**Background**

Pilots who have outgrown simple fixed-pitch trainers need a small electric helicopter on which to learn full control, in a sports hall or outdoors in calm air. We want a ready-to-fly RC collective pitch helicopter for hobby shops. It joins an existing range and shares that range's battery and radio.

**Goals**

- Blade pitch of at least 10 degrees either way, at a rotor speed of 2,100 rpm.
- Flying mass 320 g with battery.
- Lift a 50 g payload hung under the body.
- Fly for 6 minutes per charge without payload, at about 45 W.
- Survive a hard pull-out with 7 N of rotor lift.
- Go into its carrying case with the blades left on. The case is 670 x 150 x 250 mm inside.
- Let the owner replace the pieces that break in a crash one by one with small hand tools.
- Let the battery be disconnected from below the rotor with the body shell on. Motors must stop when the throttle closes or the signal is lost.

**Constraints**

- 30,000 a year.
- Main rotor no more than 600 mm across.
- Battery pack: 9.6 V, 650 mAh, 58 x 30 x 29 mm, 100 g.
- Receiver: six channels, 5 V, 27 x 16 x 10 mm, 8 g. The transmitter can mix its channels.
- Air from 0 to 40 °C.
- Factory cost of the aircraft, without radio and battery, under 45 US dollars.
- The maker is a plastics moulder with hand-assembly benches. Tooling money is short, so pieces that come in pairs should share a tool where they can.

The designer's answer:

**What 320 grams leaves me**

The aircraft weighs 3.1 N, or 3.6 N with its payload. The battery takes 100 g. A main motor, a tail motor, three servos and the receiver take another 86 g. Everything I draw has to share what is left, about 130 g, so mass sits beside cost in every choice.

Rotor size comes first. Ideal hover power is T^1.5 / √(2ρA): 7.8 W for a 520 mm rotor and 10.1 W for 400 mm. At the 600 mm limit it falls only to 6.8 W, but the blades pull about a third harder on the head and the tail must move back some 40 mm. I take 520 mm. With blade drag I allow 0.1 N m at the mast, which is 22 W at 2,100 rpm. That is an estimate to be tested.

**Two motors instead of a fourth servo**

A tail rotor driven from the main gear needs a belt or shaft, a pitch mechanism and another servo. A fixed-pitch tail rotor with its own small brushed motor needs none of these, and the cost aim decides for it. Brushed motors also need only one switching transistor each.

The main motor is a 370 can. One gear stage of 10 to 140 teeth, module 0.5, gives 14:1, so the motor turns at 29,400 rpm. The drive is rated at 0.13 N m at the mast. Hover with payload needs about 0.12. The motor hangs shaft up ahead of the mast, where its weight helps to balance the boom, and 1 mm slots set the mesh. A clipped-on finned sink stands in the downwash that passes through the gear's spokes. The battery stands 3.3 mm from the can, behind a 1.2 mm wall in two halves with a 4 mm gap between them.

The tail shaft stands 361 mm behind the mast. At 0.13 N m it must push 0.13 / 0.361 = 0.36 N, and I estimate that the 140 mm tail rotor gives 0.6 N. The drive's peak of 0.3 N m would need 0.83 N, which the tail can't give. That torque comes only while the rotor spools up on its skids, so the controller must start it gently. Seen from above, just over 29 mm stays free between the two rotors' tips.

**A head without mixing levers**

Three servos at 120 degrees carry the swashplate, since the transmitter can mix. Each gives 0.12 N m at most on a 10 mm horn, or 12 N.

If the swashplate drove the blades directly, the servos would carry the blade loads and nothing would steady the rotor. Mixing levers would respond faster, but bring more pivots and more play. I let the flybar do all of it. Two tall ring links pass round the blade grips to a frame on the flybar. Tilt feathers the paddles, the flybar teeters, and a seesaw passes that to the blades through two short links. For collective pitch the whole flybar slides 3 mm each way on a post. On a 12 mm pitch arm that gives about 14 degrees.

Play now decides how well it flies. The horn's hole gives 0.02 mm, five ball sockets 0.02 each and the flybar's bore 0.05: 0.17 mm together, or 0.8 degrees at the arm. The slide block's own play comes on top. So the slide block's bore, its pivot holes and the seesaw's flybar holes are cut to size after moulding.

The blades are spruce. One weighs 89 mm² x 225 mm x 0.45 g/cm³ = 9.0 g and pulls 0.009 x 0.14 x 220² = 61 N at 2,100 rpm, or 73 N at 2,300. Solid nylon would pull two and a half times as much, and carbon blades don't suit the price. The pull ends in a 3 mm steel spindle, which floats in two O-rings in the hub. Each grip turns on two radial ball bearings, and a screw in the spindle's end holds it, with a catch washer under its head.

**Backbone, shell and skids**

A single moulded backbone in PA6-GF30 holds the motor, servos, mast bearings and boom, so their positions come from one tool. It is an I-section with a 1.6 mm web and 11 mm flanges. The 3 mm mast, in C45, runs in two 3 x 8 x 3 bearings. The gear's hub traps it from below, so lift passes into the lower bearing's seat, and a collar traps it from above.

At 30,000 a year, moulding suits nearly all the structure: PA6-GF30 where it must be stiff, plain PA6 where it should give, as in the struts, and acetal for gears, links and sliding pieces. One strut tool serves front and rear, and one skid tool serves both sides. The side frames are handed, so they need two tools; the right one also carries the receiver and the power socket. The canopy is formed from PVC sheet with a 0.3 mm wall. A moulded shell would be several times as thick, and I can't spare the mass.

The boom is aluminium tube, 6.35 mm across with a 0.4 mm wall, and weighs about 6 g. Notches at its ends fit keys in the frame and the tail case, which keeps the tail shaft level. The fin reaches below the tail rotor and meets the ground first.

**Wires and the battery plug**

One board carries a 5 V regulator, a yaw gyro, the mixer and both motor switches. It sits on 3 mm of foam above the battery, which keeps the motor's shaking from the gyro. The motors and the radio supply have separate fuses, so the servos still work after the motors' fuse has blown. The tail motor's pair runs inside the boom. The three plugs on the board all differ. The battery's XT30 plug is the switch. Its socket is clipped under the right side frame, and it is rated at 15 A against a peak of 12.5 A.

**Putting it together**

Mast, gear and main motor go into the backbone first, then the finished tail on its boom, then the servos. The swashplate is pressed and staked on the bench, and the head is built there too. Both go onto the mast from above. Guide, horns and pushrods follow, then side frames, skids, board, battery, blades and canopy. Each blade is tracked at its pitch link: half a turn of one end changes it by 0.6 degrees.

**Check against the brief**

- Blade pitch: met, about 14 degrees either way, against 10. Rotor speed of 2,100 rpm: to be tested.
- Mass: missed. I estimate 359 g, 12% over, mostly in the frames, the canopy and the main heat sink. To reach 320 g, 39 g must come out of the 173 g that isn't battery, motors, servos or receiver, and the frames would lose stiffness they need. So I ask the buyer, before the frames' tools are cut: will about 360 g do?
- Payload: to be tested. I estimate 4.8 N of lift at 10 degrees, against 4.0 N for 359 + 50 g. There is no hook; the load is tied under the rear strut, 23 mm behind the mast.
- Flight time and power: to be tested. The main motor takes 34 W at 65% efficiency, the tail 9 W and the electronics 3 W. That is 46 W, or 4.8 A, and 80% of the pack lasts 6.5 minutes. That is for 320 g; at 359 g the ideal power alone adds 1.5 W at the mast, which leaves 6.2 minutes.
- 7 N pull-out: missed. The spindle sees about 250 MPa, under the 340 MPa or so at which plain C45 yields. If the blades don't cone at all, though, the outer grip bearings see some 92 N across them, on top of the blades' pull along them. Bearings of this size are rated at only about 75 N at rest.
- Main rotor: met, 522 mm over the tip corners, against 600.
- Battery pack: met. Its 30 x 29 mm section has 31 x 29.4 mm in the cage.
- Case: met. With the head turned crosswise, both blades folded back, and blades and flybar laid level, it is 596 mm long, about 105 wide and 195 high, inside 670 x 150 x 250.
- Repairs: met for blades, flybar, tail rotor and skids, though the skids' screws have their heads inboard and need an offset driver. Missed for the boom: the tail motor's plug is 6.2 mm wide, the boom's bore 5.55 and the frame's passage into it 4.65, so the pair needs a plug that passes 4.65 mm. For the other pieces the steps have to be worked out.
- Battery plug: met. It pulls out sideways under the battery, 23 mm behind the canopy's lower edge. Motor cut-off is the controller's task and is to be tested.
- Air from 0 to 40 °C: to be tested, for the motors above all when hot, and for the battery when cold.
- Shared tools: met for struts and skids. The side frames and the canopy halves are handed and need a tool each.
- Cost: not costed. Brushed motors, the fixed-pitch tail, wooden blades and the sheet canopy serve it. Parts and hand assembly must be priced against the 45 dollars before release.

Two more weak spots stay open. The centre of mass lies an estimated 6.5 mm ahead of the mast, where I'd like 5 at most: parts must move aft, or some 1.5 g of ballast go on the tail. The servos can travel further than the links allow, so only the radio's limits keep the links from binding; the horns need stops in the frame.

**Grips that could let a blade go**

The blades' pull goes lengthwise through small radial bearings. If an outer one broke up, the grip's 5.1 mm bore would slip over the 4 mm head of the spindle's screw, and a blade would fly off. So a steel catch washer, 5.6 mm across, sits under each head, and the grip can't pass it. A 0.2 mm step keeps the washer clear of the bearing's outer ring. That it holds a blade at full speed is to be tested.

The washer catches a grip but takes no load off the bearings. Before any aircraft is released, each grip must get a thrust bearing for the blade's pull, and radial bearings that can take the 92 N of the pull-out. A common thrust bearing for a 3 mm spindle is 8 mm across and 3.5 mm thick, and it has to go in through the fork of a grip that is only 9 mm across. So the grip's tube and fork, the spindle's length, the blade bolts and the slots of the ring links must be worked out again together. The model doesn't have these bearings yet: each of its grips still has only the two small radial ones.

design.py (build123d, millimetres) builds the pieces and their assembly, and ends with product, the parts list, where each made piece names the folder of its shop programs. Its other words: bodies: what moves as one, the first standing still; joins: how the copies of a body hold; joints: a tree, each at 0 in the pose drawn; loops: pins that close a linkage; couples: gears, screws, belts and cables; cables: drawn only; order: each copy with the way it comes from, and how far; show: about six seconds of the product at work; yearly: how many are made in a year; spec: the ratings, loads, sizes and flows of such a product; drives: what moves each axis; tools: tool points with their payload; balances: it walks, flies, swims or balances; tolerances: datums, sizes and fits that matter, by piece. Part 1 of 3:

FILE: design.py
"""Micro electric helicopter with collective pitch. The mast is the z axis, the nose points to -y, the pilot's left is +x."""
import functools
from math import acos, atan2, cos, degrees, dist, hypot, pi, radians, sin, sqrt, tan

from build123d import *


CUT = Mode.SUBTRACT
DRAFT = 1
SIDES = (1, -1)
PILOT, CLEAR, BOSS = 1.35, 1.9, 4.4  # for the 1.7 tapping screws

# Heights up the mast
MAST_FOOT, GEAR_Z, DECK_Z, TOWER_Z, SWASH_Z, HUB_FOOT, MAST_TOP, ROTOR_Z, FLYBAR_Z = 74, 80, 85.5, 124, 142, 151, 158.5, 162, 181
MAST_D, GEAR_PIN_Z, HUB_BOLT_Z, CROSS_PIN_D = 3, 76.5, 154.5, 1.5

AZIMUTH, TEETER, TAIL_ANGLE = 4, 7, -9
LEAD = (6, 2)  # rear blade, front blade

# Ball bearings: bore, outside, width
MAST_BEARING, GRIP_BEARING, SWASH_BEARING, TAIL_BEARING = (3, 8, 3), (3, 6, 2.5), (10, 15, 4), (2, 6, 2.5)

# Gears: module, teeth of the pinion, teeth of the wheel, face
MAIN_STAGE, TAIL_STAGE = (0.5, 10, 140, 3.5), (0.4, 10, 65, 2)
SHIFT, PINION_BACKLASH, WHEEL_BACKLASH = 0.3, 0.04, 0.1
MAIN_PINION_L, TAIL_PINION_L, PRESS = 5, 3.5, 0.018  # PRESS: largest interference of a pinion's H6 bore on its motor's h6 shaft

# Main motor, a 370 can that hangs shaft up under the gear
MOTOR_Y = -MAIN_STAGE[0] * (MAIN_STAGE[1] + MAIN_STAGE[2]) / 2
MOTOR_Z, MOTOR_D, MOTOR_L, MOTOR_SHAFT, MOTOR_HOLES, MOTOR_PILOT, MOTOR_PLATE = 76, 24.4, 31, 2, 17, 6.4, 2
MAIN_SINK_Z, MAIN_SINK_L = 48, 24

# Servos, 8 g; sizes along the shaft count from the underside of the ears
SERVO_L, SERVO_W, SERVO_SHAFT_AT, SERVO_HOLES, SERVO_EAR = 23, 12, 6, 28, 1.6
SERVO_BOTTOM, SERVO_TOP, SERVO_TOWER, SPLINE_TOP, SPLINE_D = -15, 4.5, 8, 10.2, 3.6
SERVO_OUTLET, OUTLET_D, OUTLET_L = (4.2, -13.2), 3, 1  # where the lead leaves the far end: across the case, and along the shaft
HORN_R, HORN_Z, HORN_T, HORN_HOLE, HORN_MOUTH = 10, 10.7, 1.4, 1.22, 1.6
SERVO_SEAT, SERVO_HIGH, SERVO_LOW = 7, 107, 94.5
WIRE_D, WIRE_BEND, WIRE_CRANK, WIRE_TAIL, WIRE_SHORT_OF_BALL = 1.2, 1.2, 1.8, 3, 5
WIRE_THREAD, WIRE_PITCH, WIRE_TAPPING = 8, 0.25, 0.95  # M1.2, and its tapping drill

# Ball joints of the links: a snug socket, behind mouths that are under 5% narrower
BALL_D, NECK_D, SOCKET_D, MOUTH_D, EYE_D, LINK_T = 3.5, (2.6, 1.5), 3.52, 3.35, 5.8, 1.8
SERVO_END, PITCH_END, PAST_THREAD = (11, 6.6), (8.5, 4.8), 0.6  # from the ball to the shank's end, and the depth of its thread

# Swashplate; heights count from its centre
SWASH_R, LINK_R, SWASH_BALL_D, SWASH_BALL_H, SWASH_BEARING_Z = 22.5, 14.7, 6.5, 5, -7.5
SWASH_ARM_Z, POST_D, POST_LEAN, STUD_L, GUIDE_PIN_D, GUIDE_POST_Y = -6.2, 3, 0.9, 4.4, 2.6, 20.6
SWASH_BALLS = [(SWASH_R * sin(radians(a)), -SWASH_R * cos(radians(a))) for a in (0, 120, 240)]  # front, left, right
STAKE_LAP, STAKE_T, STAKE_R = 0.5, 0.45, (3.8, 8.2)  # the rims that are heat-staked over the bearing
GUIDE_Y, GUIDE_FOOT, GUIDE_TOP, GUIDE_W, GUIDE_SCREW_Y = 24, 120, 153.5, 7, 29.5

# Rotor head
HUB_HALF, HUB_TOP, FLYBAR_TRAVEL, BLOCK_H = 9, 192, 3, 8
SEESAW_BORE, BLOCK_BORE, PIVOT_HOLE, POST_PLAY = 1.65, 5.5, 1.05, 0.08  # cut to size after moulding, since their play goes into the blades' pitch
HUB_POST_D, BLOCK_REACH = BLOCK_BORE - POST_PLAY, FLYBAR_TRAVEL + BLOCK_H / 2
SPINDLE_D, SPINDLE_HALF, SPINDLE_TAP = 3, 19.5, 6
GRIP_START, GRIP_D, FORK_Y, FORK_GAP, FORK_T, BOLT_Y, GRIP_END = 10, 9, 21.5, 4.7, 2.1, 32, 36.5
PITCH_ARM, SEESAW_ARM, PITCH_LINK_Y, PITCH_LINK_L, PITCH_ROD_L = 12, 10.5, -4.5, 19, 10
FLYBAR_D, FLYBAR_HALF, FLYBAR_THREAD, FLYBAR_THREADED = 1.6, 88, 9, 12  # thread in the paddle, and in all
CAGE_L, CAGE_W, CAGE_H, CAGE_WALL, CAGE_END = 38, 24, 4, 2, 19.5
COLLAR_D, COLLAR_L, SPIGOT_D, SPIGOT_L, SPIGOT_HOLE = 5, 5.5, 3.2, 2.4, 3.17
BUTTON_D, BUTTON_T = 18.6, 1.3
MAST_COLLAR_D, MAST_COLLAR_H, MAST_COLLAR_SCREW = 7.5, 4.5, 2.5

# Main blade, from its bolt; paddle, from its root
ROTOR_R, CHORD, LEADING, BLADE_T, ROOT_T = 260, 30, 8.5, 4, 4.5
BLADE_L, ROOT_PAD, ROOT_BLEND, ROOT_SWELL, TIP_L, TIP_T, TRAILING_T = ROTOR_R - BOLT_Y, 9, 28, 7, 22, 2.4, 0.8
PADDLE_ROOT, PADDLE_L, PADDLE_CHORD, PADDLE_LEADING, PADDLE_T = 79, 55, 30, 9.5, 2.6

# Main frame and side frames
FLANGE, WEB, SIDE_X, SIDE_T = 5.5, 0.8, 15.5, 1.6
SIDE_SCREWS = [(-47.5, 89.5), (45, 77)]
CANOPY_ROD_Y, CANOPY_ROD_Z, CANOPY_ROD_D, CANOPY_ROD_L = -15, 98.5, 2, 78
BOOM_Z, BOOM_D, BOOM_WALL, BOOM_START, BOOM_END = 94, 6.35, 0.4, 54, 344
CLAMP_HALF, CLAMP_END, CLAMP_TOP, CLAMP_SLOT, CLAMP_SCREW = 6.5, 70, 101, 4.4, (62.5, 87.5)
BOOM_NOTCH = (1.6, 3)  # width and depth, on the left at both ends; keys in the frame and the tail case stand in them

# Landing gear
SKID_X, SKID_Z, SKID_D, SKID_KNEE, SKID_END, SKID_TIP = 47.5, 3.2, 4, -101, 36, (-113, 10.5)
STRUT_Y, STRUT_TOP, STRUT_T, STRUT_W, FOOT_X = (-78, 23), 45, 2.8, 8, 20.5
FOOT_ENDS, AERIAL_Z, AERIAL_D = (26, 22.8), 40, 2.4
SKID_KEY = (1.2, 2.4, 0.7)  # width, length and height

# Tail
TAIL_Y, TAIL_Z, TAIL_MOTOR_Y, TAIL_MOTOR_Z = 361, 102, 352, 90
SLEEVE_START, SLEEVE_D, SLEEVE_SCREW, SLEEVE_SLIT, SLEEVE_LUG = 322, 9.4, (-5.8, 327), 0.8, (89, 96.2)
TAIL_PLATE, TAIL_TUBE = (2, 4), (0.5, 12.5)
TAIL_MOTOR_D, TAIL_MOTOR_L, TAIL_MOTOR_SHAFT, TAIL_MOTOR_HOLES, TAIL_MOTOR_PILOT = 12, 21, 1.5, 9, 4
TAIL_SHAFT_D, TAIL_SHAFT_X, TAIL_GEAR_X, TAIL_ROTOR_X, TAIL_HUB_L = 2, (-20.5, 17), -3, -15, 8
TAIL_BLADE = [(2, 2, -2, 0, 2.8), (8, 2.6, -3, 24, 2.2), (21, 5, -12.5, 25, 1.7), (70, 4.5, -8.5, 18, 1.2)]  # radius, leading edge, trailing edge, pitch, thickness
TAIL_EDGE, KNURL_D, KNURL_START, KNURL_BITE = 0.8, 2.6, -8, 0.08  # the tail shaft's knurled middle; KNURL_BITE: its interference in the gear
CLIP, CLIP_GROOVE, TAIL_FLOAT, DOG = (1.5, 4, 0.4), 0.5, 0.1, (1.5, 1.4)  # DIN 6799 1.5; width and height of the rotor's dogs
FIN_T, FIN_SCREWS = 1.8, [(328, 85.5), (342, 85.5)]
SINK_L, SINK_WALL = 13, 0.8

# Battery, tray, controller and receiver
BATTERY, BATTERY_END, BATTERY_Z = (30, 58, 29), -53, 49.5
BAND_Y, BAND_Z, PEG_D = -89, 64, 3
TRAY_Y, TRAY_L, TRAY_Z, TRAY_TOP, TRAY_PEGS, TRAY_PEG_Z, TRAY_PEG_D = -75.5, 26, 79, 83.5, 9, 81, 2.4
BOARD, BOARD_PAD = (42, 42, 1.2), (26, 22, 3)  # the foam pad keeps the motor's shaking from the gyro
PIGTAIL_PADS, MOTOR_SOCKET, TAIL_SOCKET, SIGNAL_SOCKET = [(-19, 12.8), (-19, 18.2)], (-9.5, 15.5), (0.4, 16.8), (11, 17.2)
POWER_AT, XT30, XT30_L, XT30_GROOVE = (-10, -60, 40.4), (10.2, 5.2), (9.3, 6.7), 0.35  # the socket's mouth; its section; lengths of socket and plug
RECEIVER, RECEIVER_AT, TAPE_T = (10, 27, 16), (10, 65), 1
LEAD_PEG = (-36, 72.4)

# Canopy: y, half width, waist, top, bottom; half width and top of the collar; half width and bottom of the belly
CANOPY = [
    (-164, 0, 67, 67, 67, 0, 67, 0, 67),
    (-158, 12, 67, 73, 60, 5, 69, 5, 64),
    (-144, 19.5, 68, 82, 55, 8, 74, 9, 61),
    (-125, 24.5, 71, 96, 51, 9, 82, 14, 58),
    (-110, 27.5, 73, 106, 50, 9, 90, 22, 47),
    (-98, 30, 75, 113, 49, 9, 95, 26, 41),
    (-75, 33, 81, 123, 49, 8, 105, 27.5, 40),
    (-55, 35, 86, 127, 51, 8, 115, 28, 40),
    (-42, 36, 89, 129, 53, 9, 128, 27, 41),
    (-30, 37, 92, 131, 54, 15, 143, 26, 43),
    (-10, 37.5, 96, 132, 56, 21.5, 151, 25, 44),
    (20, 37, 98, 133, 58, 24.5, 152, 24, 45),
]
CANOPY_WALL, GLUE_LINE, GROMMET_HOLE = 0.3, 0.05, 4.2
STRIP_W, STRIP_Y = 8, (-161, -84)
KEEL_SLOPE = 0.04  # the belly rises from its seam, so that a half leaves its tool
CANOPY_LOWER_EDGE = [(-83, 30), (-83, 51.1), (-66.5, 51.1), (-62, 56), (-21, 82), (16, 93)]  # its first corner sits on the side frame's front foot
CANOPY_REAR_EDGE = [(16, 93), (12.5, 109), (8.5, 125), (7, 136.5)]
WINDOW = [(-152, 83), (-139, 85), (-119, 90), (-91, 99), (-70, 108), (-56, 122), (-44, 136)]
WINDSCREEN_FOOT, WINDSCREEN_SLOPE = (0, -145, 81), 25
WINDSCREEN = [(0, 111.5), (12, 106.5), (21, 97.5), (27, 85.5), (29, 70), (27.5, 54), (25, 39), (22, 26), (18, 14), (11.5, 4.5), (0, 0)]  # across, and up the slope


# ---------------------------------------------------------------- features that many pieces share

def rod(d, start, end, mode=Mode.ADD, end_d=None):
    """A round or slightly conical bar, or a hole, between two points."""
    way = Vector(end) - Vector(start)
    with Locations(Plane(start, z_dir=way)):
        if end_d:
            Cone(d / 2, end_d / 2, way.length, align=(Align.CENTER, Align.CENTER, Align.MIN), mode=mode)
        else:
            Cylinder(d / 2, way.length, align=(Align.CENTER, Align.CENTER, Align.MIN), mode=mode)


def block(xs, ys, zs, mode=Mode.ADD):
    with Locations((min(xs), min(ys), min(zs))):
        Box(*(abs(b - a) for a, b in (xs, ys, zs)), align=Align.MIN, mode=mode)


def ball(d, centre, mode=Mode.ADD):
    with Locations(Location(centre, (0, 0, 45))):
        Sphere(d / 2, mode=mode)


def outline(points, plane=Plane.XY, corner=0):
    """A closed polygon on a plane, with rounded corners if asked."""
    turn = sum(a[0] * b[1] - a[1] * b[0] for a, b in zip(points, [*points[1:], points[0]]))
    with BuildSketch() as sketch:
        Polygon(*(points if turn > 0 else points[::-1]), align=None)
        if corner:
            fillet(sketch.vertices(), corner)
    return plane * sketch.sketch


def turned(points, mode=Mode.ADD, plane=Plane.XY):
    """Revolves points (radius, height) about the plane's normal."""
    revolve(outline(points, Plane(plane.origin, plane.x_dir, -plane.y_dir)), Axis(plane.origin, plane.z_dir), mode=mode)


def bush(bore, outside, length, edge=0.2):
    """The section of a ring with all four edges broken."""
    r, big = bore / 2, outside / 2
    return [(r, edge), (r + edge, 0), (big - edge, 0), (big, edge), (big, length - edge), (big - edge, length), (r + edge, length), (r, length - edge)]


def shaft(d, start, end, edge=0.3):
    r = d / 2
    return [(0, start), (r - edge, start), (r, start + edge), (r, end - edge), (r - edge, end), (0, end)]


def ball_stud(root, centre):
    rod(NECK_D[0], root, centre, end_d=NECK_D[1])
    ball(BALL_D, centre)


def polar(r, angle):
    return r * cos(angle), r * sin(angle)


def teeth(module, count, shift, backlash):
    """An involute gear of 20 degrees with a tooth on +x."""
    alpha, pitch = radians(20), module * count / 2
    base, root, tip = pitch * cos(alpha), pitch - module * (1.25 - shift), pitch + module * (1 + shift)

    def half(r):
        roll = acos(min(base / r, 1))
        return (pi / 2 + 2 * shift * tan(alpha) - backlash / module) / count + tan(alpha) - alpha - tan(roll) + roll

    flank, step = [max(base, root), (max(base, root) + tip) / 2, tip], 2 * pi / count
    edges = []
    for a in (k * step for k in range(count)):
        up, down = ([polar(r, a + side * half(r)) for r in flank[::-side]] for side in (-1, 1))
        gap = [down[-1], polar(root, a + half(root)), polar(root, a + step - half(root)), polar(flank[0], a + step - half(flank[0]))]
        gap = gap if base > root else gap[1:3]
        edges += [Edge.make_three_point_arc(*up), Edge.make_line(up[-1], down[0]), Edge.make_three_point_arc(*down), *map(Edge.make_line, gap, gap[1:])]
    return Face(Wire(edges))


def half_thickness(s, thickness, trailing):
    """A symmetric four-digit aerofoil with a blunt trailing edge; s runs from 0 at the nose to 1."""
    return 5 * (thickness - 0.3 * trailing) * (0.2969 * sqrt(s) - 0.126 * s - 0.3516 * s**2 + 0.2843 * s**3 - 0.1036 * s**4) + s * trailing / 2


def aerofoil(y, leading, chord, thickness, trailing):
    """The section at y, with its nose toward +x."""
    steps = [k / 10 for k in range(-10, 11)]
    points = [(leading - chord * u * u, y, half_thickness(u * u, thickness, trailing) * (1 if u > 0 else -1)) for u in steps]
    return Face(Wire([Edge.make_spline(points, parameters=steps), Edge.make_line(points[-1], points[0])]))


# ---------------------------------------------------------------- canopy

@functools.cache
def canopy_row(u):
    """The canopy's sizes at u, the root of the distance from the nose, on curves that don't overshoot the rows."""
    knots = [sqrt(row[0] - CANOPY[0][0]) for row in CANOPY]
    rates = [[(q - p) / (b - a) for p, q in zip(r, s)] for a, b, r, s in zip(knots, knots[1:], CANOPY, CANOPY[1:])]
    slopes = [rates[0], *([2 * p * q / (p + q) if p * q > 0 else 0 for p, q in zip(r, s)] for r, s in zip(rates, rates[1:])), rates[-1]]
    k = min(sum(u > knot for knot in knots[1:]), len(rates) - 1)
    h = knots[k + 1] - knots[k]
    t = (u - knots[k]) / h
    return [(1 + 2 * t) * (1 - t) ** 2 * a + t * (1 - t) ** 2 * h * p + t * t * (3 - 2 * t) * b + t * t * (t - 1) * h * q
            for a, b, p, q in zip(CANOPY[k], CANOPY[k + 1], slopes[k], slopes[k + 1])][1:]


def canopy_point(u, angle):
    """The skin: an oval body that blends into the squarer collar above and the belly below."""
    half, waist, top, bottom, collar, collar_top, belly, belly_bottom = canopy_row(u)
    c, s = abs(cos(angle)), abs(sin(angle))
    body, lobe = ((half, top - waist, 2), (collar, collar_top - waist, 4)) if sin(angle) > 0 else ((half, waist - bottom, 2.1), (belly, waist - belly_bottom, 3.5))
    oval, square = (((c / a) ** n + (s / b) ** n) ** (-1 / n) for a, b, n in (body, lobe))
    r = (oval**20 + s * square**20) ** (1 / 20)
    draft = KEEL_SLOPE * r * cos(angle) * max(0, -sin(angle))
    return Vector(r * cos(angle), CANOPY[0][0] + u * u, waist + r * sin(angle) + draft)


def canopy_normal(u, angle):
    p = canopy_point(u, angle)
    return (canopy_point(u + 0.01, angle) - p).cross(canopy_point(u, angle + 0.001) - p).normalized()


@functools.cache
def hull(offset, first, last, front=0.3):
    """The canopy as a solid between two angles round its waist, grown or shrunk by offset."""
    back = sqrt(CANOPY[-1][0] - CANOPY[0][0])
    stations = [front + (back - front) * sin(i / 70) / sin(1) for i in range(71)]
    angles = [radians(first + (last - first) * k / 60) for k in range(61)]
    net = [[canopy_point(u, a) + canopy_normal(u, a) * offset for a in angles] for u in stations]
    for i in (0, -1):
        net[i] = [Vector(p.X, net[i][0].Y, p.Z) for p in net[i]]
    skin = Face.make_surface_from_array_of_points(net, tol=0.08, min_deg=3, max_deg=3)
    nose, *rims, tail_end = skin.edges().sort_by(lambda e: e.center().Y)
    rims = [e if (e @ 0).Y < (e @ 1).Y else e.reversed() for e in rims]
    caps = [Face(Wire([e, Edge.make_line(e @ 1, e @ 0)])) for e in (nose, tail_end)]
    return Solid(Shell([skin, Face.make_surface_from_curves(*rims), *caps]))


def canopy_trims():
    """Seen from the side: the open back with the mast's collar, and the window."""
    with BuildSketch(Plane.YZ) as back:
        with BuildLine():
            FilletPolyline(*CANOPY_LOWER_EDGE, radius=5)
            Spline(*CANOPY_REAR_EDGE)
            top = CANOPY_REAR_EDGE[-1]
            Polyline(top, (-44, top[1]), (-44, 170), (30, 170), (30, 30), CANOPY_LOWER_EDGE[0])
        make_face()
    with BuildSketch(Plane.YZ) as window:
        with BuildLine():
            Spline(*WINDOW)
            Polyline(WINDOW[-1], (WINDOW[0][0], WINDOW[-1][1]), WINDOW[0])
        make_face()
    return back.sketch, window.sketch


@functools.cache
def make_canopy_left():
    with BuildPart() as part:
        add(hull(0, -103, 103))
        split(bisect_by=Plane.YZ)
        for trim in canopy_trims():
            extrude(trim, 60, both=True, mode=CUT)
        add(hull(-CANOPY_WALL, -115, 115), mode=CUT)
        rod(GROMMET_HOLE, (20, CANOPY_ROD_Y, CANOPY_ROD_Z), (50, CANOPY_ROD_Y, CANOPY_ROD_Z), CUT)
    return part.part


def make_canopy_right():
    with BuildPart() as part:
        add(mirror(make_canopy_left(), Plane.YZ, mode=Mode.PRIVATE))
    return part.part


def make_canopy_strip():
    """A lap inside the seam of nose and belly: it locates both halves, and they are bonded to it."""
    with BuildPart() as part:
        block((0, STRIP_W / 2), STRIP_Y, (30, 66))
        add(hull(-CANOPY_WALL - GLUE_LINE, -115, 115), mode=Mode.INTERSECT)
        add(hull(-2 * CANOPY_WALL - GLUE_LINE, -115, 115), mode=CUT)
        mirror(about=Plane.YZ)
    return part.part


def windscreen_outline():
    with BuildSketch() as plan:
        with BuildLine():
            Spline(*WINDSCREEN, tangents=((1, 0), (-1, 0)), tangent_scalars=(1, 1))
            mirror(about=Plane.YZ)
        make_face()
    return plan.sketch


on_canopy = Pos(WINDSCREEN_FOOT) * Rot(WINDSCREEN_SLOPE, 0, 0)


def make_windscreen():
    """A dark blister, bonded over the window; it ties the halves together. Origin at its foot, y up its slope."""
    with BuildPart() as part:
        extrude(windscreen_outline(), 30, both=True)
        add(on_canopy.inverse() * hull(GLUE_LINE + CANOPY_WALL, 10, 170, 3), mode=Mode.INTERSECT)
        add(on_canopy.inverse() * hull(GLUE_LINE, 0, 180, 2.5), mode=CUT)
    return part.part


# ---------------------------------------------------------------- frames and landing gear

def servo_places():
    """Front, left and right servo: origin under the ears on the shaft, z along the shaft, x along the case."""
    front, rear = SWASH_BALLS[0][1] - HORN_R, SWASH_BALLS[1][1] + HORN_R
    return [Plane((SERVO_SEAT + SERVO_EAR, front, SERVO_HIGH), (0, 1, 0), (-1, 0, 0)),
            Plane((SERVO_SEAT, rear, SERVO_LOW), (0, 1, 0), (1, 0, 0)),
            Plane((-SERVO_SEAT, rear, SERVO_HIGH), (0, 1, 0), (-1, 0, 0))]


SERVO_SCREWS = [SERVO_L / 2 - SERVO_SHAFT_AT + side * SERVO_HOLES / 2 for side in SIDES]
CLAMP_POCKETS = [(52.3, 59), (60.5, 68.3)]


def motor_slots():
    """The motor slides in these to set the mesh."""
    with BuildSketch(Plane((0, MOTOR_Y, MOTOR_Z))) as slots:
        SlotCenterToCenter(1, MOTOR_PILOT + 0.2, rotation=90)
        with GridLocations(MOTOR_HOLES, 0, 2, 1):
            SlotCenterToCenter(1, 2.7, rotation=90)
    return slots.sketch


def boom_key(end, inward):
    """Stands in the boom's notch, so that the tail rotor's shaft lies level."""
    width, depth = BOOM_NOTCH
    block((BOOM_D / 2 - 0.8, BOOM_D / 2 + 0.3), (end, end + inward * (depth - width / 2)), (BOOM_Z - width / 2 + 0.03, BOOM_Z + width / 2 - 0.03))


def make_main_frame():
    """An I-section backbone: motor plate, servo bays, mast tower and boom clamp. Its inside is."""
    front_bay, rear_bay = ((p.origin.Y - SERVO_SHAFT_AT - 0.2, p.origin.Y - SERVO_SHAFT_AT + SERVO_L + 0.2) for p in servo_places()[:2])
    edge = [(-50.5, MOTOR_Z), (-43, MOTOR_Z), (-43, DECK_Z), (38.5, DECK_Z), (41.5, 74), (48.5, 74), (52, 82), (52, CLAMP_TOP - 1), (49.7, CLAMP_TOP - 0.5),
            (44.5, 111), (33.5, GUIDE_FOOT), (9, GUIDE_FOOT), (6, TOWER_Z), (-6, TOWER_Z), (front_bay[1], 112), (front_bay[1], 96), (front_bay[0], 96),
            (front_bay[0], 110.5), (-44.5, 110.5), (-50.5, 93)]
    pockets = [
        [(5.7, 87.2), (48.8, 87.2), (48.8, 98), (43, 110), (35, 116.5), (31.8, 117.5), (31.8, 113.2), (27, 113.2), (27, 116), (22, 116), (22, 118.3), (5.7, 118.3)],
        [(-5.7, 87.2), (-5.7, 119), (-7.5, 119), (-13.7, 111.2), (-13.7, 94.4), (-40.3, 94.4), (-40.3, 106), (-44.2, 106), (-48.8, 92.8), (-48.8, 87.2)],
        [(-48.9, 78.2), (-44.6, 78.2), (-44.6, 84), (-48.9, 84)],
        [(42.9, 75.7), (47.3, 75.7), (50.3, 82.5), (50.3, 85.6), (40.3, 85.6)],
    ]
    # Both rear servos' leads pass between their screw bosses
    lead_notch = [(rear_bay[1] + y, z) for y, z in ((0, SERVO_LOW + 2.4), (3.5, SERVO_LOW + 2.4), (3.5, SERVO_HIGH - 2.4), (0, SERVO_HIGH - 2.4))]
    windows = [
        [(-4, 90.5), (4, 90.5), (4, 119), (-4, 119)],
        [(rear_bay[0], SERVO_LOW - 6.2), (rear_bay[1], SERVO_LOW - 6.2), *lead_notch, (rear_bay[1], SERVO_HIGH + 6.2), (rear_bay[0], SERVO_HIGH + 6.2)],
        [(-40, 88.7), (-27, 88.7), (-24, 92.9), (-40, 92.9)],
        [(-24, 88.7), (-8, 88.7), (-8, 92.9), (-21, 92.9)],
    ]
    with BuildPart() as part:
        extrude(outline(edge, Plane.YZ), FLANGE, both=True, taper=DRAFT)
        for side in SIDES:
            for pocket in pockets:
                extrude(outline(pocket, Plane.YZ.offset(side * WEB)), FLANGE, dir=(side, 0, 0), taper=-DRAFT, mode=CUT)
        # Screw bosses for the servos and the side frames, and the eye of the canopy rod
        servo_screws = [(1 if p.origin.X > 0 else -1, p.origin.Y + y, p.origin.Z) for p in servo_places() for y in SERVO_SCREWS]
        for side, y, z in servo_screws:
            rod(BOSS, (0, y, z), (side * SERVO_SEAT, y, z), end_d=BOSS - 0.25)
        for side in SIDES:
            for y, z in SIDE_SCREWS:
                rod(BOSS + 0.2, (0, y, z), (side * SIDE_X, y, z), end_d=BOSS - 0.3)
                rod(PILOT, (side * (SIDE_X - 7), y, z), (side * SIDE_X, y, z), CUT)
            rod(BOSS + 0.4, (0, CANOPY_ROD_Y, CANOPY_ROD_Z), (side * FLANGE, CANOPY_ROD_Y, CANOPY_ROD_Z), end_d=BOSS + 0.2)
        for window in windows:
            extrude(outline(window, Plane.YZ), SERVO_SEAT, both=True, taper=-DRAFT, mode=CUT)
        for side, y, z in servo_screws:
            rod(PILOT, (side * 1.2, y, z), (side * SERVO_SEAT, y, z), CUT)
        rod(CANOPY_ROD_D + 0.1, (-FLANGE, CANOPY_ROD_Y, CANOPY_ROD_Z), (FLANGE, CANOPY_ROD_Y, CANOPY_ROD_Z), CUT)
        # Motor plate, to the face of a 370 can
        plate = [(MOTOR_Y - 12, MOTOR_Z - 0.3), (MOTOR_Y + 8, MOTOR_Z - 0.3), (MOTOR_Y + 8, MOTOR_Z + MOTOR_PLATE + 0.1), (MOTOR_Y - 12, MOTOR_Z + MOTOR_PLATE + 0.1)]
        extrude(outline(plate, Plane.YZ), 12, both=True, taper=0.7)
        block((-13, 13), (MOTOR_Y - 14, MOTOR_Y + 9), (MOTOR_Z - 1, MOTOR_Z), CUT)
        extrude(motor_slots(), 3, mode=CUT)
        # Seats of the mast bearings
        bore, outside, width = MAST_BEARING
        rod(outside - 1.6, (0, 0, DECK_Z), (0, 0, TOWER_Z), CUT)
        for z, way in ((DECK_Z, 1), (TOWER_Z, -1)):
            rod(outside - 0.04, (0, 0, z - way), (0, 0, z + way * width), CUT)
            rod(outside + 0.6, (0, 0, z), (0, 0, z + way * 0.4), CUT, outside - 0.2)
        # Seat of the swashplate's guide
        rod(PILOT, (0, GUIDE_SCREW_Y, GUIDE_FOOT - 5.5), (0, GUIDE_SCREW_Y, GUIDE_FOOT), CUT)
        rod(1.6, (0, GUIDE_Y, GUIDE_FOOT - 2.5), (0, GUIDE_Y, GUIDE_FOOT), CUT)
        # Boom clamp, open underneath, with a passage for the tail motor's wires
        extrude(outline([(50.6, 86), (53, 81.5), (61, 81.5), (CLAMP_END, 85), (CLAMP_END, CLAMP_TOP), (50.6, CLAMP_TOP)], Plane.YZ), CLAMP_HALF, both=True, taper=DRAFT)
        rod(BOOM_D, (0, BOOM_START, BOOM_Z), (0, CLAMP_END, BOOM_Z), CUT)
        rod(BOOM_D + 1, (0, CLAMP_END, BOOM_Z), (0, CLAMP_END - 0.6, BOOM_Z), CUT, BOOM_D - 0.2)
        rod(BOOM_D - 1.7, (0, 44, BOOM_Z), (0, BOOM_START, BOOM_Z), CUT)
        boom_key(BOOM_START, 1)
        slot = [(-CLAMP_SLOT / 2, 78), (CLAMP_SLOT / 2, 78), (CLAMP_SLOT / 2, BOOM_Z - 1), (-CLAMP_SLOT / 2, BOOM_Z - 1)]
        extrude(outline(slot, Plane.XZ.offset(-BOOM_START)), 20, dir=(0, 1, 0), taper=-0.6, mode=CUT)
        rod(2.2, (-CLAMP_HALF, *CLAMP_SCREW), (CLAMP_HALF, *CLAMP_SCREW), CUT)
        for y0, y1 in CLAMP_POCKETS:
            block((-4.8, 4.8), (y0, y1), (CLAMP_TOP - 2.2, CLAMP_TOP), CUT)
    return part.part


def side_frame():
    """What both sides share: rail, post, louvred rear leg and battery cage."""
    inner, face = Plane.YZ.offset(SIDE_X), SIDE_X + SIDE_T
    with BuildPart() as part:
        extrude(outline([(-94, STRUT_TOP), (39, STRUT_TOP), (49.5, 80), (41, 80), (20, 74), (-42, 74), (-44, 92.5), (-51, 92.5), (-53.5, TRAY_TOP), (-94, TRAY_TOP)], inner, 1.2), SIDE_T)
        for window in ([(-25.5, 47.6), (7.5, 47.6), (13.8, 70), (-32.5, 70)], [(-47, 48), (-39.5, 48), (-38, 70), (-47, 70)],
                       [(-85, 52), (-62, 52), (-85, 75)], [(-56, 52), (-56, 77.5), (-81.5, 77.5)]):
            extrude(outline(window, inner, 1), SIDE_T, mode=CUT)
        with BuildSketch(inner):
            for k in range(6):
                with Locations((24 + 1.15 * k, 48.5 + 4 * k)):
                    SlotOverall(17 + 0.4 * k, 2.1)
            with Locations(*SIDE_SCREWS):
                Circle(CLEAR / 2)
            with Locations(*[(TRAY_Y + side * TRAY_PEGS, TRAY_PEG_Z) for side in SIDES]):
                Circle(TRAY_PEG_D / 2 - 0.02)
        extrude(amount=SIDE_T, mode=CUT)
        block((face, face + 1.8), STRUT_Y, (STRUT_TOP, STRUT_TOP + 1.6))
        for y, end in zip(STRUT_Y, FOOT_ENDS):
            foot = [(y - 2.3, STRUT_TOP - 2), (y + 2.3, STRUT_TOP - 2), (y + 2.3, STRUT_TOP + 6), (y - 2.3, STRUT_TOP + 6)]
            extrude(outline(foot, Plane.YZ.offset(face - 1), 1.4), end + 1 - face, taper=DRAFT)
            block((SIDE_X, end), (y - 3, y + 3), (STRUT_TOP - 3, STRUT_TOP), CUT)
            rod(PILOT, (FOOT_X, y, STRUT_TOP), (FOOT_X, y, STRUT_TOP + 4.8), CUT)
        # The battery slides up a ramp and along a rail, to a wall that screens it from the motor; a peg takes its rubber band
        rail = [(-93.5, -2.5), (-89, -1.3), (BATTERY_END + 0.6, -1.3), (BATTERY_END + 0.6, 0.06), (-89, 0.06), (-93.5, -1.5)]
        extrude(outline([(y, BATTERY_Z + z) for y, z in rail], inner), 7, dir=(-1, 0, 0), taper=0.6)
        wall = [(BATTERY_END, BATTERY_Z - 1.5), (BATTERY_END + 1.2, BATTERY_Z - 1.5), (BATTERY_END + 1.2, MOTOR_Z), (BATTERY_END, MOTOR_Z)]
        extrude(outline(wall, inner), SIDE_X - 2, dir=(-1, 0, 0), taper=0.6)
        rod(PEG_D, (face, BAND_Y, BAND_Z), (face + 2.8, BAND_Y, BAND_Z))
    return part.part


def make_side_frame_left():
    """The radio's leads run outside, clear of the motor, and a peg keeps them under the main gear."""
    face = SIDE_X + SIDE_T
    with BuildPart() as part:
        add(side_frame())
        rod(2, (face, *LEAD_PEG), (face + 5, *LEAD_PEG), end_d=1.8)
    return part.part


def make_side_frame_right():
    """With a pad for the receiver, and a clip underneath for the battery's socket."""
    plate, (_, y, z), half, under = Plane.YZ.offset(-SIDE_X - SIDE_T / 2), POWER_AT, XT30[0] / 2 + 0.03, POWER_AT[2] - XT30[1] / 2 - 0.03
    arm = [(half + 0.9, STRUT_TOP + 1.2), (half + 0.9, under - 1.4), (half + 0.2, under - 1.4), (half - 0.4, under - 0.3), (half - 0.4, under), (half, under), (half, STRUT_TOP)]
    with BuildPart() as part:
        add(mirror(side_frame(), Plane.YZ, mode=Mode.PRIVATE))
        pad = [(RECEIVER_AT[0] + dy, RECEIVER_AT[1] + dz) for dy, dz in ((-9.5, -5.5), (5, -5.5), (5, 6), (-9.5, 6))]
        extrude(outline(pad, plate), SIDE_T / 2, both=True)
        extrude(outline([*[(y + a, b) for a, b in arm], *[(y - a, b) for a, b in arm[::-1]]], plate), 3, both=True)
        # This tongue stands in the socket's groove, and takes the plug's push and pull
        block((-SIDE_X - SIDE_T, -SIDE_X), (y - 3.3, y + 3.3), (z + XT30[1] / 2 - XT30_GROOVE, STRUT_TOP))
    return part.part


SKID_SCREW_SEAT = 4.8  # from the skid's centre


def make_strut():
    """One bow for both sides, with an eye for each skid and one for the aerial's tube."""
    level, (key_w, key_l, key_h) = STRUT_TOP - STRUT_T / 2, SKID_KEY
    with BuildPart() as part:
        with BuildSketch(Plane.XZ) as bow:
            with BuildLine():
                for out in SIDES:
                    d = out * STRUT_T / 2
                    shoulder, knee = (26, level + d), (44.7 + d * 0.96, 30 + d * 0.27)
                    Line((0, level + d), shoulder)
                    arc = TangentArc(shoulder, knee, tangent=(1, 0))
                    TangentArc(knee, (SKID_X + d, SKID_Z + 1), tangent=arc % 1)
                Line((0, level - STRUT_T / 2), (0, STRUT_TOP))
                Line((SKID_X - STRUT_T / 2, SKID_Z + 1), (SKID_X + STRUT_T / 2, SKID_Z + 1))
            make_face()
            with Locations((SKID_X, SKID_Z)):
                Circle(SKID_Z)
            mirror(about=Plane.YZ)
            with Locations((0, AERIAL_Z)):
                Circle(2.5)
        extrude(amount=STRUT_W / 2, both=True, taper=0.6)
        for side in SIDES:
            x = side * SKID_X
            rod(3.6, (x, 0, SKID_Z), (x - side * SKID_SCREW_SEAT, 0, SKID_Z))
            rod(SKID_D + 0.16, (x, -STRUT_W, SKID_Z), (x, STRUT_W, SKID_Z), CUT)
            for end in SIDES:
                mouth = end * STRUT_W / 2
                rod(SKID_D + 0.8, (x, mouth, SKID_Z), (x, mouth - end * 0.5, SKID_Z), CUT, SKID_D)
                block((x - key_w / 2 - 0.05, x + key_w / 2 + 0.05), (mouth, mouth - end * key_l), (SKID_Z, SKID_Z + SKID_D / 2 + key_h + 0.1), CUT)
            rod(CLEAR, (x + side * SKID_D, 0, SKID_Z), (x - side * SKID_SCREW_SEAT, 0, SKID_Z), CUT)
            rod(CLEAR, (side * FOOT_X, 0, STRUT_TOP - STRUT_T - 1), (side * FOOT_X, 0, STRUT_TOP), CUT)
        rod(AERIAL_D - 0.1, (0, -STRUT_W, AERIAL_Z), (0, STRUT_W, AERIAL_Z), CUT)
    return part.part


def make_skid():
    """Its key stops in the front strut's eye, with the tip upright and the screw holes in line."""
    tip, front, (key_w, key_l, key_h) = (0, SKID_TIP[0], SKID_TIP[1] - SKID_Z), STRUT_Y[0] - STRUT_W / 2, SKID_KEY
    with BuildPart() as part:
        with BuildLine() as path:
            FilletPolyline((0, SKID_END, 0), (0, SKID_KNEE, 0), tip, radius=8)
        with BuildSketch(Plane((0, SKID_END, 0), (1, 0, 0), (0, -1, 0))):
            Circle(SKID_D / 2)
        sweep(path=path.line)
        fillet([e for face in part.faces().filter_by(GeomType.PLANE) for e in face.edges()], 1.3)
        block((-key_w / 2, key_w / 2), (front, front + key_l), (0, SKID_D / 2 + key_h))
        for y in STRUT_Y:
            rod(PILOT, (-SKID_D, y, 0), (SKID_D, y, 0), CUT)
    return part.part


def make_tray():
    """Seat of the controller's pad; its two runners are the roof of the battery cage."""
    half, ceiling = TRAY_L / 2, TRAY_TOP - 1.2
    with BuildPart() as part:
        block((-SIDE_X, SIDE_X), (-half, half), (TRAY_PEG_Z, TRAY_TOP))
        block((1.2 - SIDE_X, SIDE_X - 1.2), (1 - half, half - 1), (TRAY_PEG_Z, ceiling), CUT)
        runner = [(-half, ceiling), (-half, TRAY_PEG_Z), (4 - half, TRAY_Z), (half - 4, TRAY_Z), (half, TRAY_PEG_Z), (half, ceiling)]
        for sx in SIDES:
            extrude(outline(runner, Plane.YZ.offset(sx * 6.5)), 0.45, both=True)
            block((sx * (SIDE_X - 1.2), sx * SIDE_X), (-half, half), (TRAY_Z, TRAY_PEG_Z))
            for sy in SIDES:
                rod(TRAY_PEG_D, (sx * SIDE_X, sy * TRAY_PEGS, TRAY_PEG_Z), (sx * (SIDE_X + SIDE_T - 0.4), sy * TRAY_PEGS, TRAY_PEG_Z))
                rod(TRAY_PEG_D, (sx * (SIDE_X + SIDE_T - 0.4), sy * TRAY_PEGS, TRAY_PEG_Z), (sx * (SIDE_X + SIDE_T), sy * TRAY_PEGS, TRAY_PEG_Z), end_d=TRAY_PEG_D - 0.8)
    return part.part


def make_controller_board():
    """Step-down regulator, gyro, mixer and both speed controls."""
    with BuildPart() as part:
        with BuildSketch():
            Rectangle(*BOARD[:2])
        extrude(amount=BOARD[2])
    return part.part


# ---------------------------------------------------------------- main drive

def make_mast():
    with BuildPart() as part:
        turned(shaft(MAST_D, MAST_FOOT, MAST_TOP))
        for z, d in ((GEAR_PIN_Z, CROSS_PIN_D), (HUB_BOLT_Z, 1.65)):
            rod(d, (-MAST_D, 0, z), (MAST_D, 0, z), CUT)
    return part.part


def make_main_gear():
    """Spoked, and pinned to the mast; the hub's nose bears on the lower bearing's inner ring."""
    module, _, count, face = MAIN_STAGE
    rim, top, foot = module * count / 2 - 3, DECK_Z - GEAR_Z, MAST_FOOT - GEAR_Z
    with BuildPart() as part:
        extrude(teeth(module, count, -SHIFT, WHEEL_BACKLASH), face, dir=(0, 0, 1))
        with BuildSketch():
            Circle(rim)
            Circle(7, mode=CUT)
            with PolarLocations(rim / 2 + 2, 6):
                Rectangle(rim, 3, mode=CUT)
        extrude(amount=face, mode=CUT)
        for z0, z1 in ((0, 0.6), (face - 0.6, face)):
            rod(2 * rim, (0, 0, z0), (0, 0, z1), CUT)
        r = MAST_D / 2 + 0.01
        turned([(0, foot), (3.7, foot), (3.85, face / 2), (3.75, top - 0.6), (2.2, top - 0.6), (2.15, top), (0, top)])
        turned([(0, foot), (r, foot), (r, top - 0.3), (r + 0.3, top), (0, top)], CUT)
        rod(CROSS_PIN_D, (-5, 0, GEAR_PIN_Z - GEAR_Z), (5, 0, GEAR_PIN_Z - GEAR_Z), CUT)
    return part.part


def pinion(stage, bore, length):
    with BuildPart() as part:
        extrude(teeth(stage[0], stage[1], SHIFT, PINION_BACKLASH), length, dir=(0, 0, 1))
        turned([(0, 0), (bore / 2, 0), (bore / 2, length - 0.3), (bore / 2 + 0.3, length), (0, length)], CUT)
    return part.part


def make_main_pinion():
    return pinion(MAIN_STAGE, MOTOR_SHAFT - PRESS, MAIN_PINION_L)


def sink_section(can, fins, reach, rise):
    """A clip that springs round a motor's can, with fins at the given x that reach toward -y; it is open above rise."""
    r = can / 2 - 0.1
    with BuildSketch() as section:
        Circle(r + SINK_WALL)
        with Locations(*[(x, -reach / 2) for x in fins]):
            Rectangle(SINK_WALL, reach)
        Circle(r, mode=CUT)
        Polygon((0, 0), (can, can * rise), (can, can), (-can, can), (-can, can * rise), align=None, mode=CUT)
    return section.sketch


def main_sink_section():
    return sink_section(MOTOR_D, (-8, -4, 0, 4, 8), 22, 0.4)


def make_main_heat_sink():
    """Its fins stand behind the motor, along the downwash that comes through the gear's spokes."""
    with BuildPart() as part:
        extrude(main_sink_section(), MAIN_SINK_L)
    return part.part


def make_mast_collar():
    r, big = MAST_D / 2 + 0.015, MAST_COLLAR_D / 2
    with BuildPart() as part:
        turned([(r, 0.3), (r + 0.3, 0), (2.2, 0), (2.2, 0.5), (big - 0.3, 0.5), (big, 0.8), (big, MAST_COLLAR_H), (r, MAST_COLLAR_H)])
        rod(2, (0, 0, MAST_COLLAR_SCREW), (MAST_COLLAR_D, 0, MAST_COLLAR_SCREW), CUT)
    return part.part


# ---------------------------------------------------------------- swashplate and servo links

def make_swash_ball():
    with BuildPart() as part:
        Sphere(SWASH_BALL_D / 2)
        Box(SWASH_BALL_D + 1, SWASH_BALL_D + 1, SWASH_BALL_H, mode=Mode.INTERSECT)
        Cylinder(MAST_D / 2 + 0.015, SWASH_BALL_H, mode=CUT)
    return part.part


def make_swash_upper():
    """The turning ring: it snaps over the centre ball, and its hub is pressed into the bearing and staked."""
    hub, foot, top, mouth = SWASH_BEARING[0] / 2 + 0.02, SWASH_BEARING_Z, SWASH_BEARING_Z + SWASH_BEARING[2], SWASH_BALL_D / 2 - 0.125
    with BuildPart() as part:
        turned([(mouth, -1.3), (3.4, -1.6), (STAKE_R[0], foot), (STAKE_R[0], foot - STAKE_T), (hub + STAKE_LAP, foot - STAKE_T), (hub + STAKE_LAP, foot), (hub, foot), (hub, top), (5.8, top), (5.9, -1.2),
                (10, -1.2), (10.1, -2.6), (11.4, -2.6), (11.5, 0), (11.4, 1), (9.6, 1), (9.4, 1.5), (7.6, 1.5), (7.4, 2), (4.6, 2), (3.6, 1.3), (mouth, 1.3)])
        ball(SWASH_BALL_D + 0.03, (0, 0, 0), CUT)
        for side in SIDES:
            ball_stud((0, side * 11, 0), (0, side * LINK_R, 0))
    return part.part


def swash_posts():
    """For the three servo balls and the guide pin: the top of the post, and the way its stud points."""
    ways = (-1, 1, -1)
    return [(Vector(x - way * STUD_L, y, 0), Vector(way, 0, 0)) for (x, y), way in zip(SWASH_BALLS, ways)] + [(Vector(0, GUIDE_POST_Y, 0), Vector(0, 1, 0))]


def make_swash_lower():
    """The standing ring: three arms pass under the ring links and rise to balls at 120 degrees; the fourth carries the guide pin."""
    seat, top = SWASH_BEARING[1] / 2 - 0.02, SWASH_BEARING_Z + SWASH_BEARING[2]
    with BuildPart() as part:
        for tip, way in swash_posts():
            foot = tip - way * POST_LEAN + Vector(0, 0, SWASH_ARM_Z)
            knee = foot - way * POST_D
            rod(POST_D - 0.1, Vector(knee.X, knee.Y, 0).normalized() * 10 + Vector(0, 0, SWASH_ARM_Z), knee)
            rod(POST_D - 0.1, knee, foot)
            rod(POST_D, foot, tip)
            with Locations(Plane(knee, z_dir=way)):
                Sphere(POST_D / 2 + 0.1)
            for knuckle in (foot, tip):
                ball(POST_D + 0.2, knuckle)
            if way.Y:
                rod(GUIDE_PIN_D, tip, tip + way * 8.2)
            else:
                ball_stud(tip, tip + way * STUD_L)
        turned([(seat - 0.8, SWASH_BEARING_Z - 1.1), (9.2, SWASH_BEARING_Z - 1.1), (9.3, SWASH_ARM_Z - 1.6), (12.3, SWASH_ARM_Z - 1.6), (12.5, SWASH_ARM_Z), (12.3, SWASH_ARM_Z + 1.6),
                (9.3, SWASH_ARM_Z + 1.6), (9.2, top), (STAKE_R[1], top), (STAKE_R[1], top + STAKE_T), (seat - STAKE_LAP, top + STAKE_T), (seat - STAKE_LAP, top),
                (seat, top), (seat, SWASH_BEARING_Z), (seat - 0.8, SWASH_BEARING_Z)])
    return part.part


def make_swash_guide():
    """Keeps the lower ring from turning; origin under the slot."""
    height, half, slot, reach = GUIDE_TOP - GUIDE_FOOT, GUIDE_W / 2, GUIDE_PIN_D + 0.25, GUIDE_SCREW_Y - GUIDE_Y
    with BuildPart() as part:
        with BuildSketch(Plane.XZ):
            with Locations((0, (height - half) / 2)):
                Rectangle(GUIDE_W, height - half)
            with Locations((0, height - half)):
                Circle(half)
            with Locations((0, SWASH_Z - GUIDE_FOOT - 0.5)):
                SlotOverall(20.5, slot, rotation=90, mode=CUT)
        extrude(amount=1, both=True)
        extrude(outline([(-half, -0.3), (half, -0.3), (half, 1.7), (-half, 1.7)], Plane.XZ.offset(-1)), reach + 1.5, dir=(0, 1, 0), taper=0.6)
        # Two ribs behind the slot
        for side in SIDES:
            extrude(outline([(0.5, 1), (reach + 2.2, 1), (1, 20), (0.5, 20)], Plane.YZ.offset(side * 2)), 1.35, dir=(side, 0, 0))
        block((-4, 4), (0, 10), (-1, 0), CUT)
        rod(1.45, (0, 0, 0), (0, 0, -2), end_d=1.3)
        rod(CLEAR, (0, reach, 0), (0, reach, 2), CUT)
    return part.part


def spline_section(d):
    return outline([polar(d / 2 - 0.25 * (k % 2), k * pi / 12) for k in range(24)])


def make_servo_horn():
    """On the servo's serrated shaft."""
    under, over = HORN_Z - HORN_T / 2, HORN_Z + HORN_T / 2
    with BuildPart() as part:
        with BuildSketch(Plane.XY.offset(under)):
            Circle(2.9)
            Polygon((0, -2.5), (HORN_R, -1.8), (HORN_R, 1.8), (0, 2.5), align=None)
            with Locations((HORN_R, 0)):
                Circle(1.9)
        extrude(amount=HORN_T)
        # The waist of the hole holds the wire without play, and its mouths let the wire rock
        waist, mouth = HORN_HOLE / 2, HORN_MOUTH / 2
        turned([(0, under), (mouth, under), (waist, HORN_Z - 0.1), (waist, HORN_Z + 0.1), (mouth, over), (0, over)], CUT, Plane((HORN_R, 0, 0), (1, 0, 0), (0, 0, 1)))
        rod(5.8, (0, 0, SERVO_TOWER + 0.3), (0, 0, under))
        extrude(spline_section(SPLINE_D + 0.02), SPLINE_TOP, mode=CUT)
        rod(CLEAR, (0, 0, under), (0, 0, over), CUT)
    return part.part


def pushrod(length):
    """Origin in the horn's hole, which lies along x; the Z-bend hooks in there, and the far end screws into a ball link."""
    with BuildPart() as part:
        with BuildLine() as path:
            FilletPolyline((-WIRE_CRANK, 0, -WIRE_TAIL), (-WIRE_CRANK, 0, 0), (WIRE_CRANK, 0, 0), (WIRE_CRANK, 0, length - WIRE_SHORT_OF_BALL), radius=WIRE_BEND)
        with BuildSketch(Plane((-WIRE_CRANK, 0, -WIRE_TAIL))):
            Circle(WIRE_D / 2)
        sweep(path=path.line)
    return part.part


def make_short_pushrod():
    return pushrod(SWASH_Z - SERVO_HIGH)


def make_long_pushrod():
    return pushrod(SWASH_Z - SERVO_LOW)


def sockets(*ys):
    for y in ys:
        ball(SOCKET_D, (0, y, 0), CUT)
        rod(MOUTH_D, (0, y, -LINK_T), (0, y, LINK_T), CUT)


def ball_end(shank, thread):
    """Origin in the socket; the shank points to -y, and is tapped M1.2."""
    with BuildPart() as part:
        Cylinder(EYE_D / 2, LINK_T)
        block((-1.1, 1.1), (-4.5, 0), (-LINK_T / 2, LINK_T / 2))
        rod(2.8, (0, thread + PAST_THREAD - shank, 0), (0, -shank, 0))
        rod(WIRE_D, (0, thread - shank, 0), (0, -shank, 0), CUT)
        rod(WIRE_TAPPING, (0, thread + PAST_THREAD - shank, 0), (0, -shank, 0), CUT)
        sockets(0)
    return part.part


def make_ball_link():
    return ball_end(*SERVO_END)


def make_ring_link():
    """Joins the swashplate to the flybar's cage. Its slot rides on the blade grip, which drives the upper ring round."""
    length, slot = FLYBAR_Z - SWASH_Z, GRIP_D + 0.3
    with BuildPart() as part:
        with BuildSketch():
            with Locations((0, 0), (0, length)):
                Circle(EYE_D / 2)
            with Locations((0, length / 2)):
                Rectangle(2.6, length)
                SlotOverall(28.2, slot + 3.8, rotation=90)
                SlotOverall(24.4, slot, rotation=90, mode=CUT)
        extrude(amount=LINK_T / 2, both=True)
        sockets(0, length)
    return part.part


def make_pitch_link():
    """Two of these on a threaded rod join a grip to the seesaw. Half a turn of one changes that blade's pitch by 0.6 degrees, to track it."""
    return ball_end(*PITCH_END)


# ---------------------------------------------------------------- rotor head

DAMPER_SEAT, HUB_BOLT_SEAT = (5.6, 1.5), 3.9

def make_hub():
    """Origin on the spindle. The flybar rides up and down in the slot of the post."""
    foot, bolt, shoulder, top, bar = (z - ROTOR_Z for z in (HUB_FOOT, HUB_BOLT_Z, FLYBAR_Z - BLOCK_REACH, HUB_TOP, FLYBAR_Z))
    post = HUB_POST_D / 2
    with BuildPart() as part:
        turned([(0, foot), (3, foot), (3.7, foot + 1), (3.7, 5), (3.4, 8), (3.4, shoulder), (post, shoulder), (post, top - 0.4), (post - 0.4, top), (0, top)])
        rod(9, (0, -HUB_HALF, 0), (0, HUB_HALF, 0))
        rod(4.2, (-HUB_BOLT_SEAT, 0, bolt), (HUB_BOLT_SEAT, 0, bolt))
        rod(SPINDLE_D + 0.6, (0, -HUB_HALF, 0), (0, HUB_HALF, 0), CUT)
        for side in SIDES:
            rod(DAMPER_SEAT[0], (0, side * (HUB_HALF - DAMPER_SEAT[1]), 0), (0, side * HUB_HALF, 0), CUT)
            rod(DAMPER_SEAT[0] + 0.7, (0, side * HUB_HALF, 0), (0, side * (HUB_HALF - 0.5), 0), CUT, DAMPER_SEAT[0] - 0.1)
            with BuildSketch(Plane((side * 0.8, 0, 7.8), (0, 1, 0), (side, 0, 0))):
                RectangleRounded(3, 5.6, 1)
            extrude(amount=4, taper=-DRAFT, mode=CUT)
        r = MAST_D / 2 + 0.01
        turned([(0, foot), (r + 0.3, foot), (r, foot + 0.4), (r, MAST_TOP - ROTOR_Z), (0, MAST_TOP - ROTOR_Z)], CUT)
        rod(1.7, (-5, 0, bolt), (5, 0, bolt), CUT)
        with BuildSketch(Plane.YZ):
            with Locations((0, bar)):
                SlotOverall(2 * FLYBAR_TRAVEL + 3.6, FLYBAR_D + 0.25, rotation=90)
        extrude(amount=post, both=True, mode=CUT)
        rod(PILOT, (0, 0, bar), (0, 0, top), CUT)
    return part.part


def make_head_button():
    """Origin on top of the post. Its skirt ends the flybar's travel."""
    skirt, r = FLYBAR_Z + BLOCK_REACH - HUB_TOP, HUB_POST_D / 2 + 0.05
    with BuildPart() as part:
        with BuildSketch(Plane.XZ):
            with BuildLine():
                rim = (BUTTON_D / 2, -0.1)
                Polyline((2.2, BUTTON_T), (CLEAR / 2, BUTTON_T), (CLEAR / 2, 0), (r, 0), (r + 0.06, skirt), (r + 1, skirt), (r + 1.1, -0.6), (rim[0] - 0.1, -1.2), rim)
                TangentArc((2.2, BUTTON_T), rim, tangent=(1, 0))
            make_face()
        revolve(axis=Axis.Z)
    return part.part


def make_spindle():
    """Feathering spindle, tapped M2 at both ends."""
    with BuildPart() as part:
        turned(shaft(SPINDLE_D, -SPINDLE_HALF, SPINDLE_HALF, 0.15))
        for side in SIDES:
            rod(2, (0, 0, side * (SPINDLE_HALF - SPINDLE_TAP)), (0, 0, side * SPINDLE_HALF), CUT)
            rod(1.6, (0, 0, side * (SPINDLE_HALF - SPINDLE_TAP - 1.5)), (0, 0, side * SPINDLE_HALF), CUT)
    return part.part


SPACER_BORE, SPACER_D, SPACER_L, GRIP_SLEEVE_L = 3.1, 4.3, GRIP_START - HUB_HALF, SPINDLE_HALF - GRIP_START - 2 * GRIP_BEARING[2]


def spacer_ring(length):
    bore, r = SPACER_BORE / 2, SPACER_D / 2
    with BuildPart() as part:
        turned([(bore, 0), (r, 0), (r, length - 0.1), (r - 0.1, length), (bore + 0.05, length), (bore, length - 0.05)])
    return part.part


def make_grip_spacer():
    """Between the damper and the inner bearing."""
    return spacer_ring(SPACER_L)


def make_grip_sleeve():
    """Between the inner rings of a grip's bearings."""
    return spacer_ring(GRIP_SLEEVE_L)


CATCH_D, CATCH_T, CATCH_STEP = 5.6, 0.7, 0.2


def make_catch_washer():
    """Under the spindle screw's head: too wide for the grip's bore, so it keeps the grip on if a bearing breaks up. Its step clears the outer ring."""
    bore, step, big = 1.05, 2.1, CATCH_D / 2
    with BuildPart() as part:
        turned([(bore, 0), (step, 0), (step, CATCH_STEP), (big, CATCH_STEP), (big, CATCH_T), (bore, CATCH_T)])
    return part.part


def fork_section():
    """The room for the painted root of a blade, with a lead-in; the bolt draws the cheeks onto it."""
    cheek = [(FORK_Y, FORK_GAP / 2), (GRIP_END - 2.5, FORK_GAP / 2), (GRIP_END + 0.5, FORK_GAP / 2 + 0.8)]
    return outline([*cheek, *[(y, -z) for y, z in cheek[::-1]]], Plane.YZ)


def make_blade_grip():
    """Origin in the middle of the spindle, the blade along +y. The pitch arm reaches back past the hub on the leading side."""
    gap, half, (_, seat, width) = FORK_GAP / 2, GRIP_D / 2 - 0.2, GRIP_BEARING
    with BuildPart() as part:
        with BuildSketch():
            Polygon((-half, FORK_Y - 3), (half, FORK_Y - 3), (half, GRIP_END - half), (-half, GRIP_END - half), align=None)
            with Locations((0, GRIP_END - half)):
                Circle(half)
        extrude(amount=gap + FORK_T, both=True, taper=DRAFT)
        rod(GRIP_D, (0, GRIP_START, 0), (0, FORK_Y, 0))
        arm = [(2, GRIP_START), (4.9, GRIP_START), (PITCH_ARM - 1.5, 1.2), (PITCH_ARM - 1.5, -2), (PITCH_ARM + 1.5, -2), (PITCH_ARM + 1.5, 2.6), (7.8, GRIP_START + 2.2), (2, GRIP_START + 2.8)]
        extrude(outline(arm, corner=0.8), 1.8, both=True)
        ball_stud((PITCH_ARM, -1, 0), (PITCH_ARM, PITCH_LINK_Y, 0))
        extrude(fork_section(), 5, both=True, mode=CUT)
        rod(seat - 0.9, (0, GRIP_START, 0), (0, FORK_Y, 0), CUT)
        rod(seat - 0.03, (0, GRIP_START, 0), (0, GRIP_START + width, 0), CUT)
        rod(seat + 0.5, (0, GRIP_START, 0), (0, GRIP_START + 0.35, 0), CUT, seat - 0.2)
        rod(seat - 0.03, (0, SPINDLE_HALF - width, 0), (0, SPINDLE_HALF, 0), CUT)
        rod(seat + 0.05, (0, SPINDLE_HALF, 0), (0, GRIP_END, 0), CUT, seat + 0.45)
        rod(2.1, (0, BOLT_Y, -6), (0, BOLT_Y, 6), CUT)
    return part.part


BLADE_SECTIONS = [(-9, ROOT_SWELL), (ROOT_PAD, ROOT_SWELL), (ROOT_BLEND, BLADE_T), (BLADE_L - TIP_L, BLADE_T), (BLADE_L + 1, TIP_T)]  # y, thickness


def blade_outline():
    """The plan: a narrow root and a swept tip; between them it stands clear of the aerofoil's own edges."""
    nose, tail = LEADING + 1, LEADING - CHORD - 1
    with BuildSketch() as plan:
        with BuildLine():
            Spline((nose, 6), (6.5, -4), (0, -8), (-6, -5), (-9.5, 4), (-14, 16), (tail, 28))
            Line((tail, 28), (tail, BLADE_L))
            Spline((tail, BLADE_L), (-8, BLADE_L - 1.5), (2.5, BLADE_L - 7.5), (nose, BLADE_L - TIP_L - 2))
            Line((nose, BLADE_L - TIP_L - 2), (nose, 6))
        make_face()
    return plan.sketch


def make_main_blade():
    """Origin at the bolt, span along +y, leading edge toward +x."""
    with BuildPart() as part:
        loft([aerofoil(y, LEADING, CHORD, thickness, TRAILING_T) for y, thickness in BLADE_SECTIONS], ruled=True)
        extrude(blade_outline(), ROOT_T / 2, both=True, mode=Mode.INTERSECT)
        Hole(1.05, ROOT_T)
    return part.part


BLOCK_HALF, PIVOT_D, PIVOT_THREAD, PIVOT_L, PIVOT_DOG = 4.6, 1, 1.6, 4.6, 1.6  # DIN 922 dog-point screws
BLOCK_WINDOW = (FLYBAR_D + 0.25, 3.9)


def make_slide_block():
    """Slides on the hub's post and carries the seesaw's pivots; the ends of its windows limit the teeter."""
    with BuildPart() as part:
        turned([(BLOCK_BORE / 2, -BLOCK_H / 2), (4.05, -BLOCK_H / 2), (4.1, 0), (4.05, BLOCK_H / 2), (BLOCK_BORE / 2, BLOCK_H / 2)])
        for side in SIDES:
            rod(4, (0, side * 3.3, 0), (0, side * BLOCK_HALF, 0))
            rod(PIVOT_HOLE, (0, side * 2, 0), (0, side * BLOCK_HALF, 0), CUT)
        with BuildSketch(Plane.YZ):
            SlotOverall(*BLOCK_WINDOW[::-1], rotation=90)
        extrude(amount=5, both=True, mode=CUT)
    return part.part


SEESAW_HALF, SEESAW_END, SEESAW_WINDOW = 7.8, CAGE_L / 2 - CAGE_WALL - 0.15, 10.4
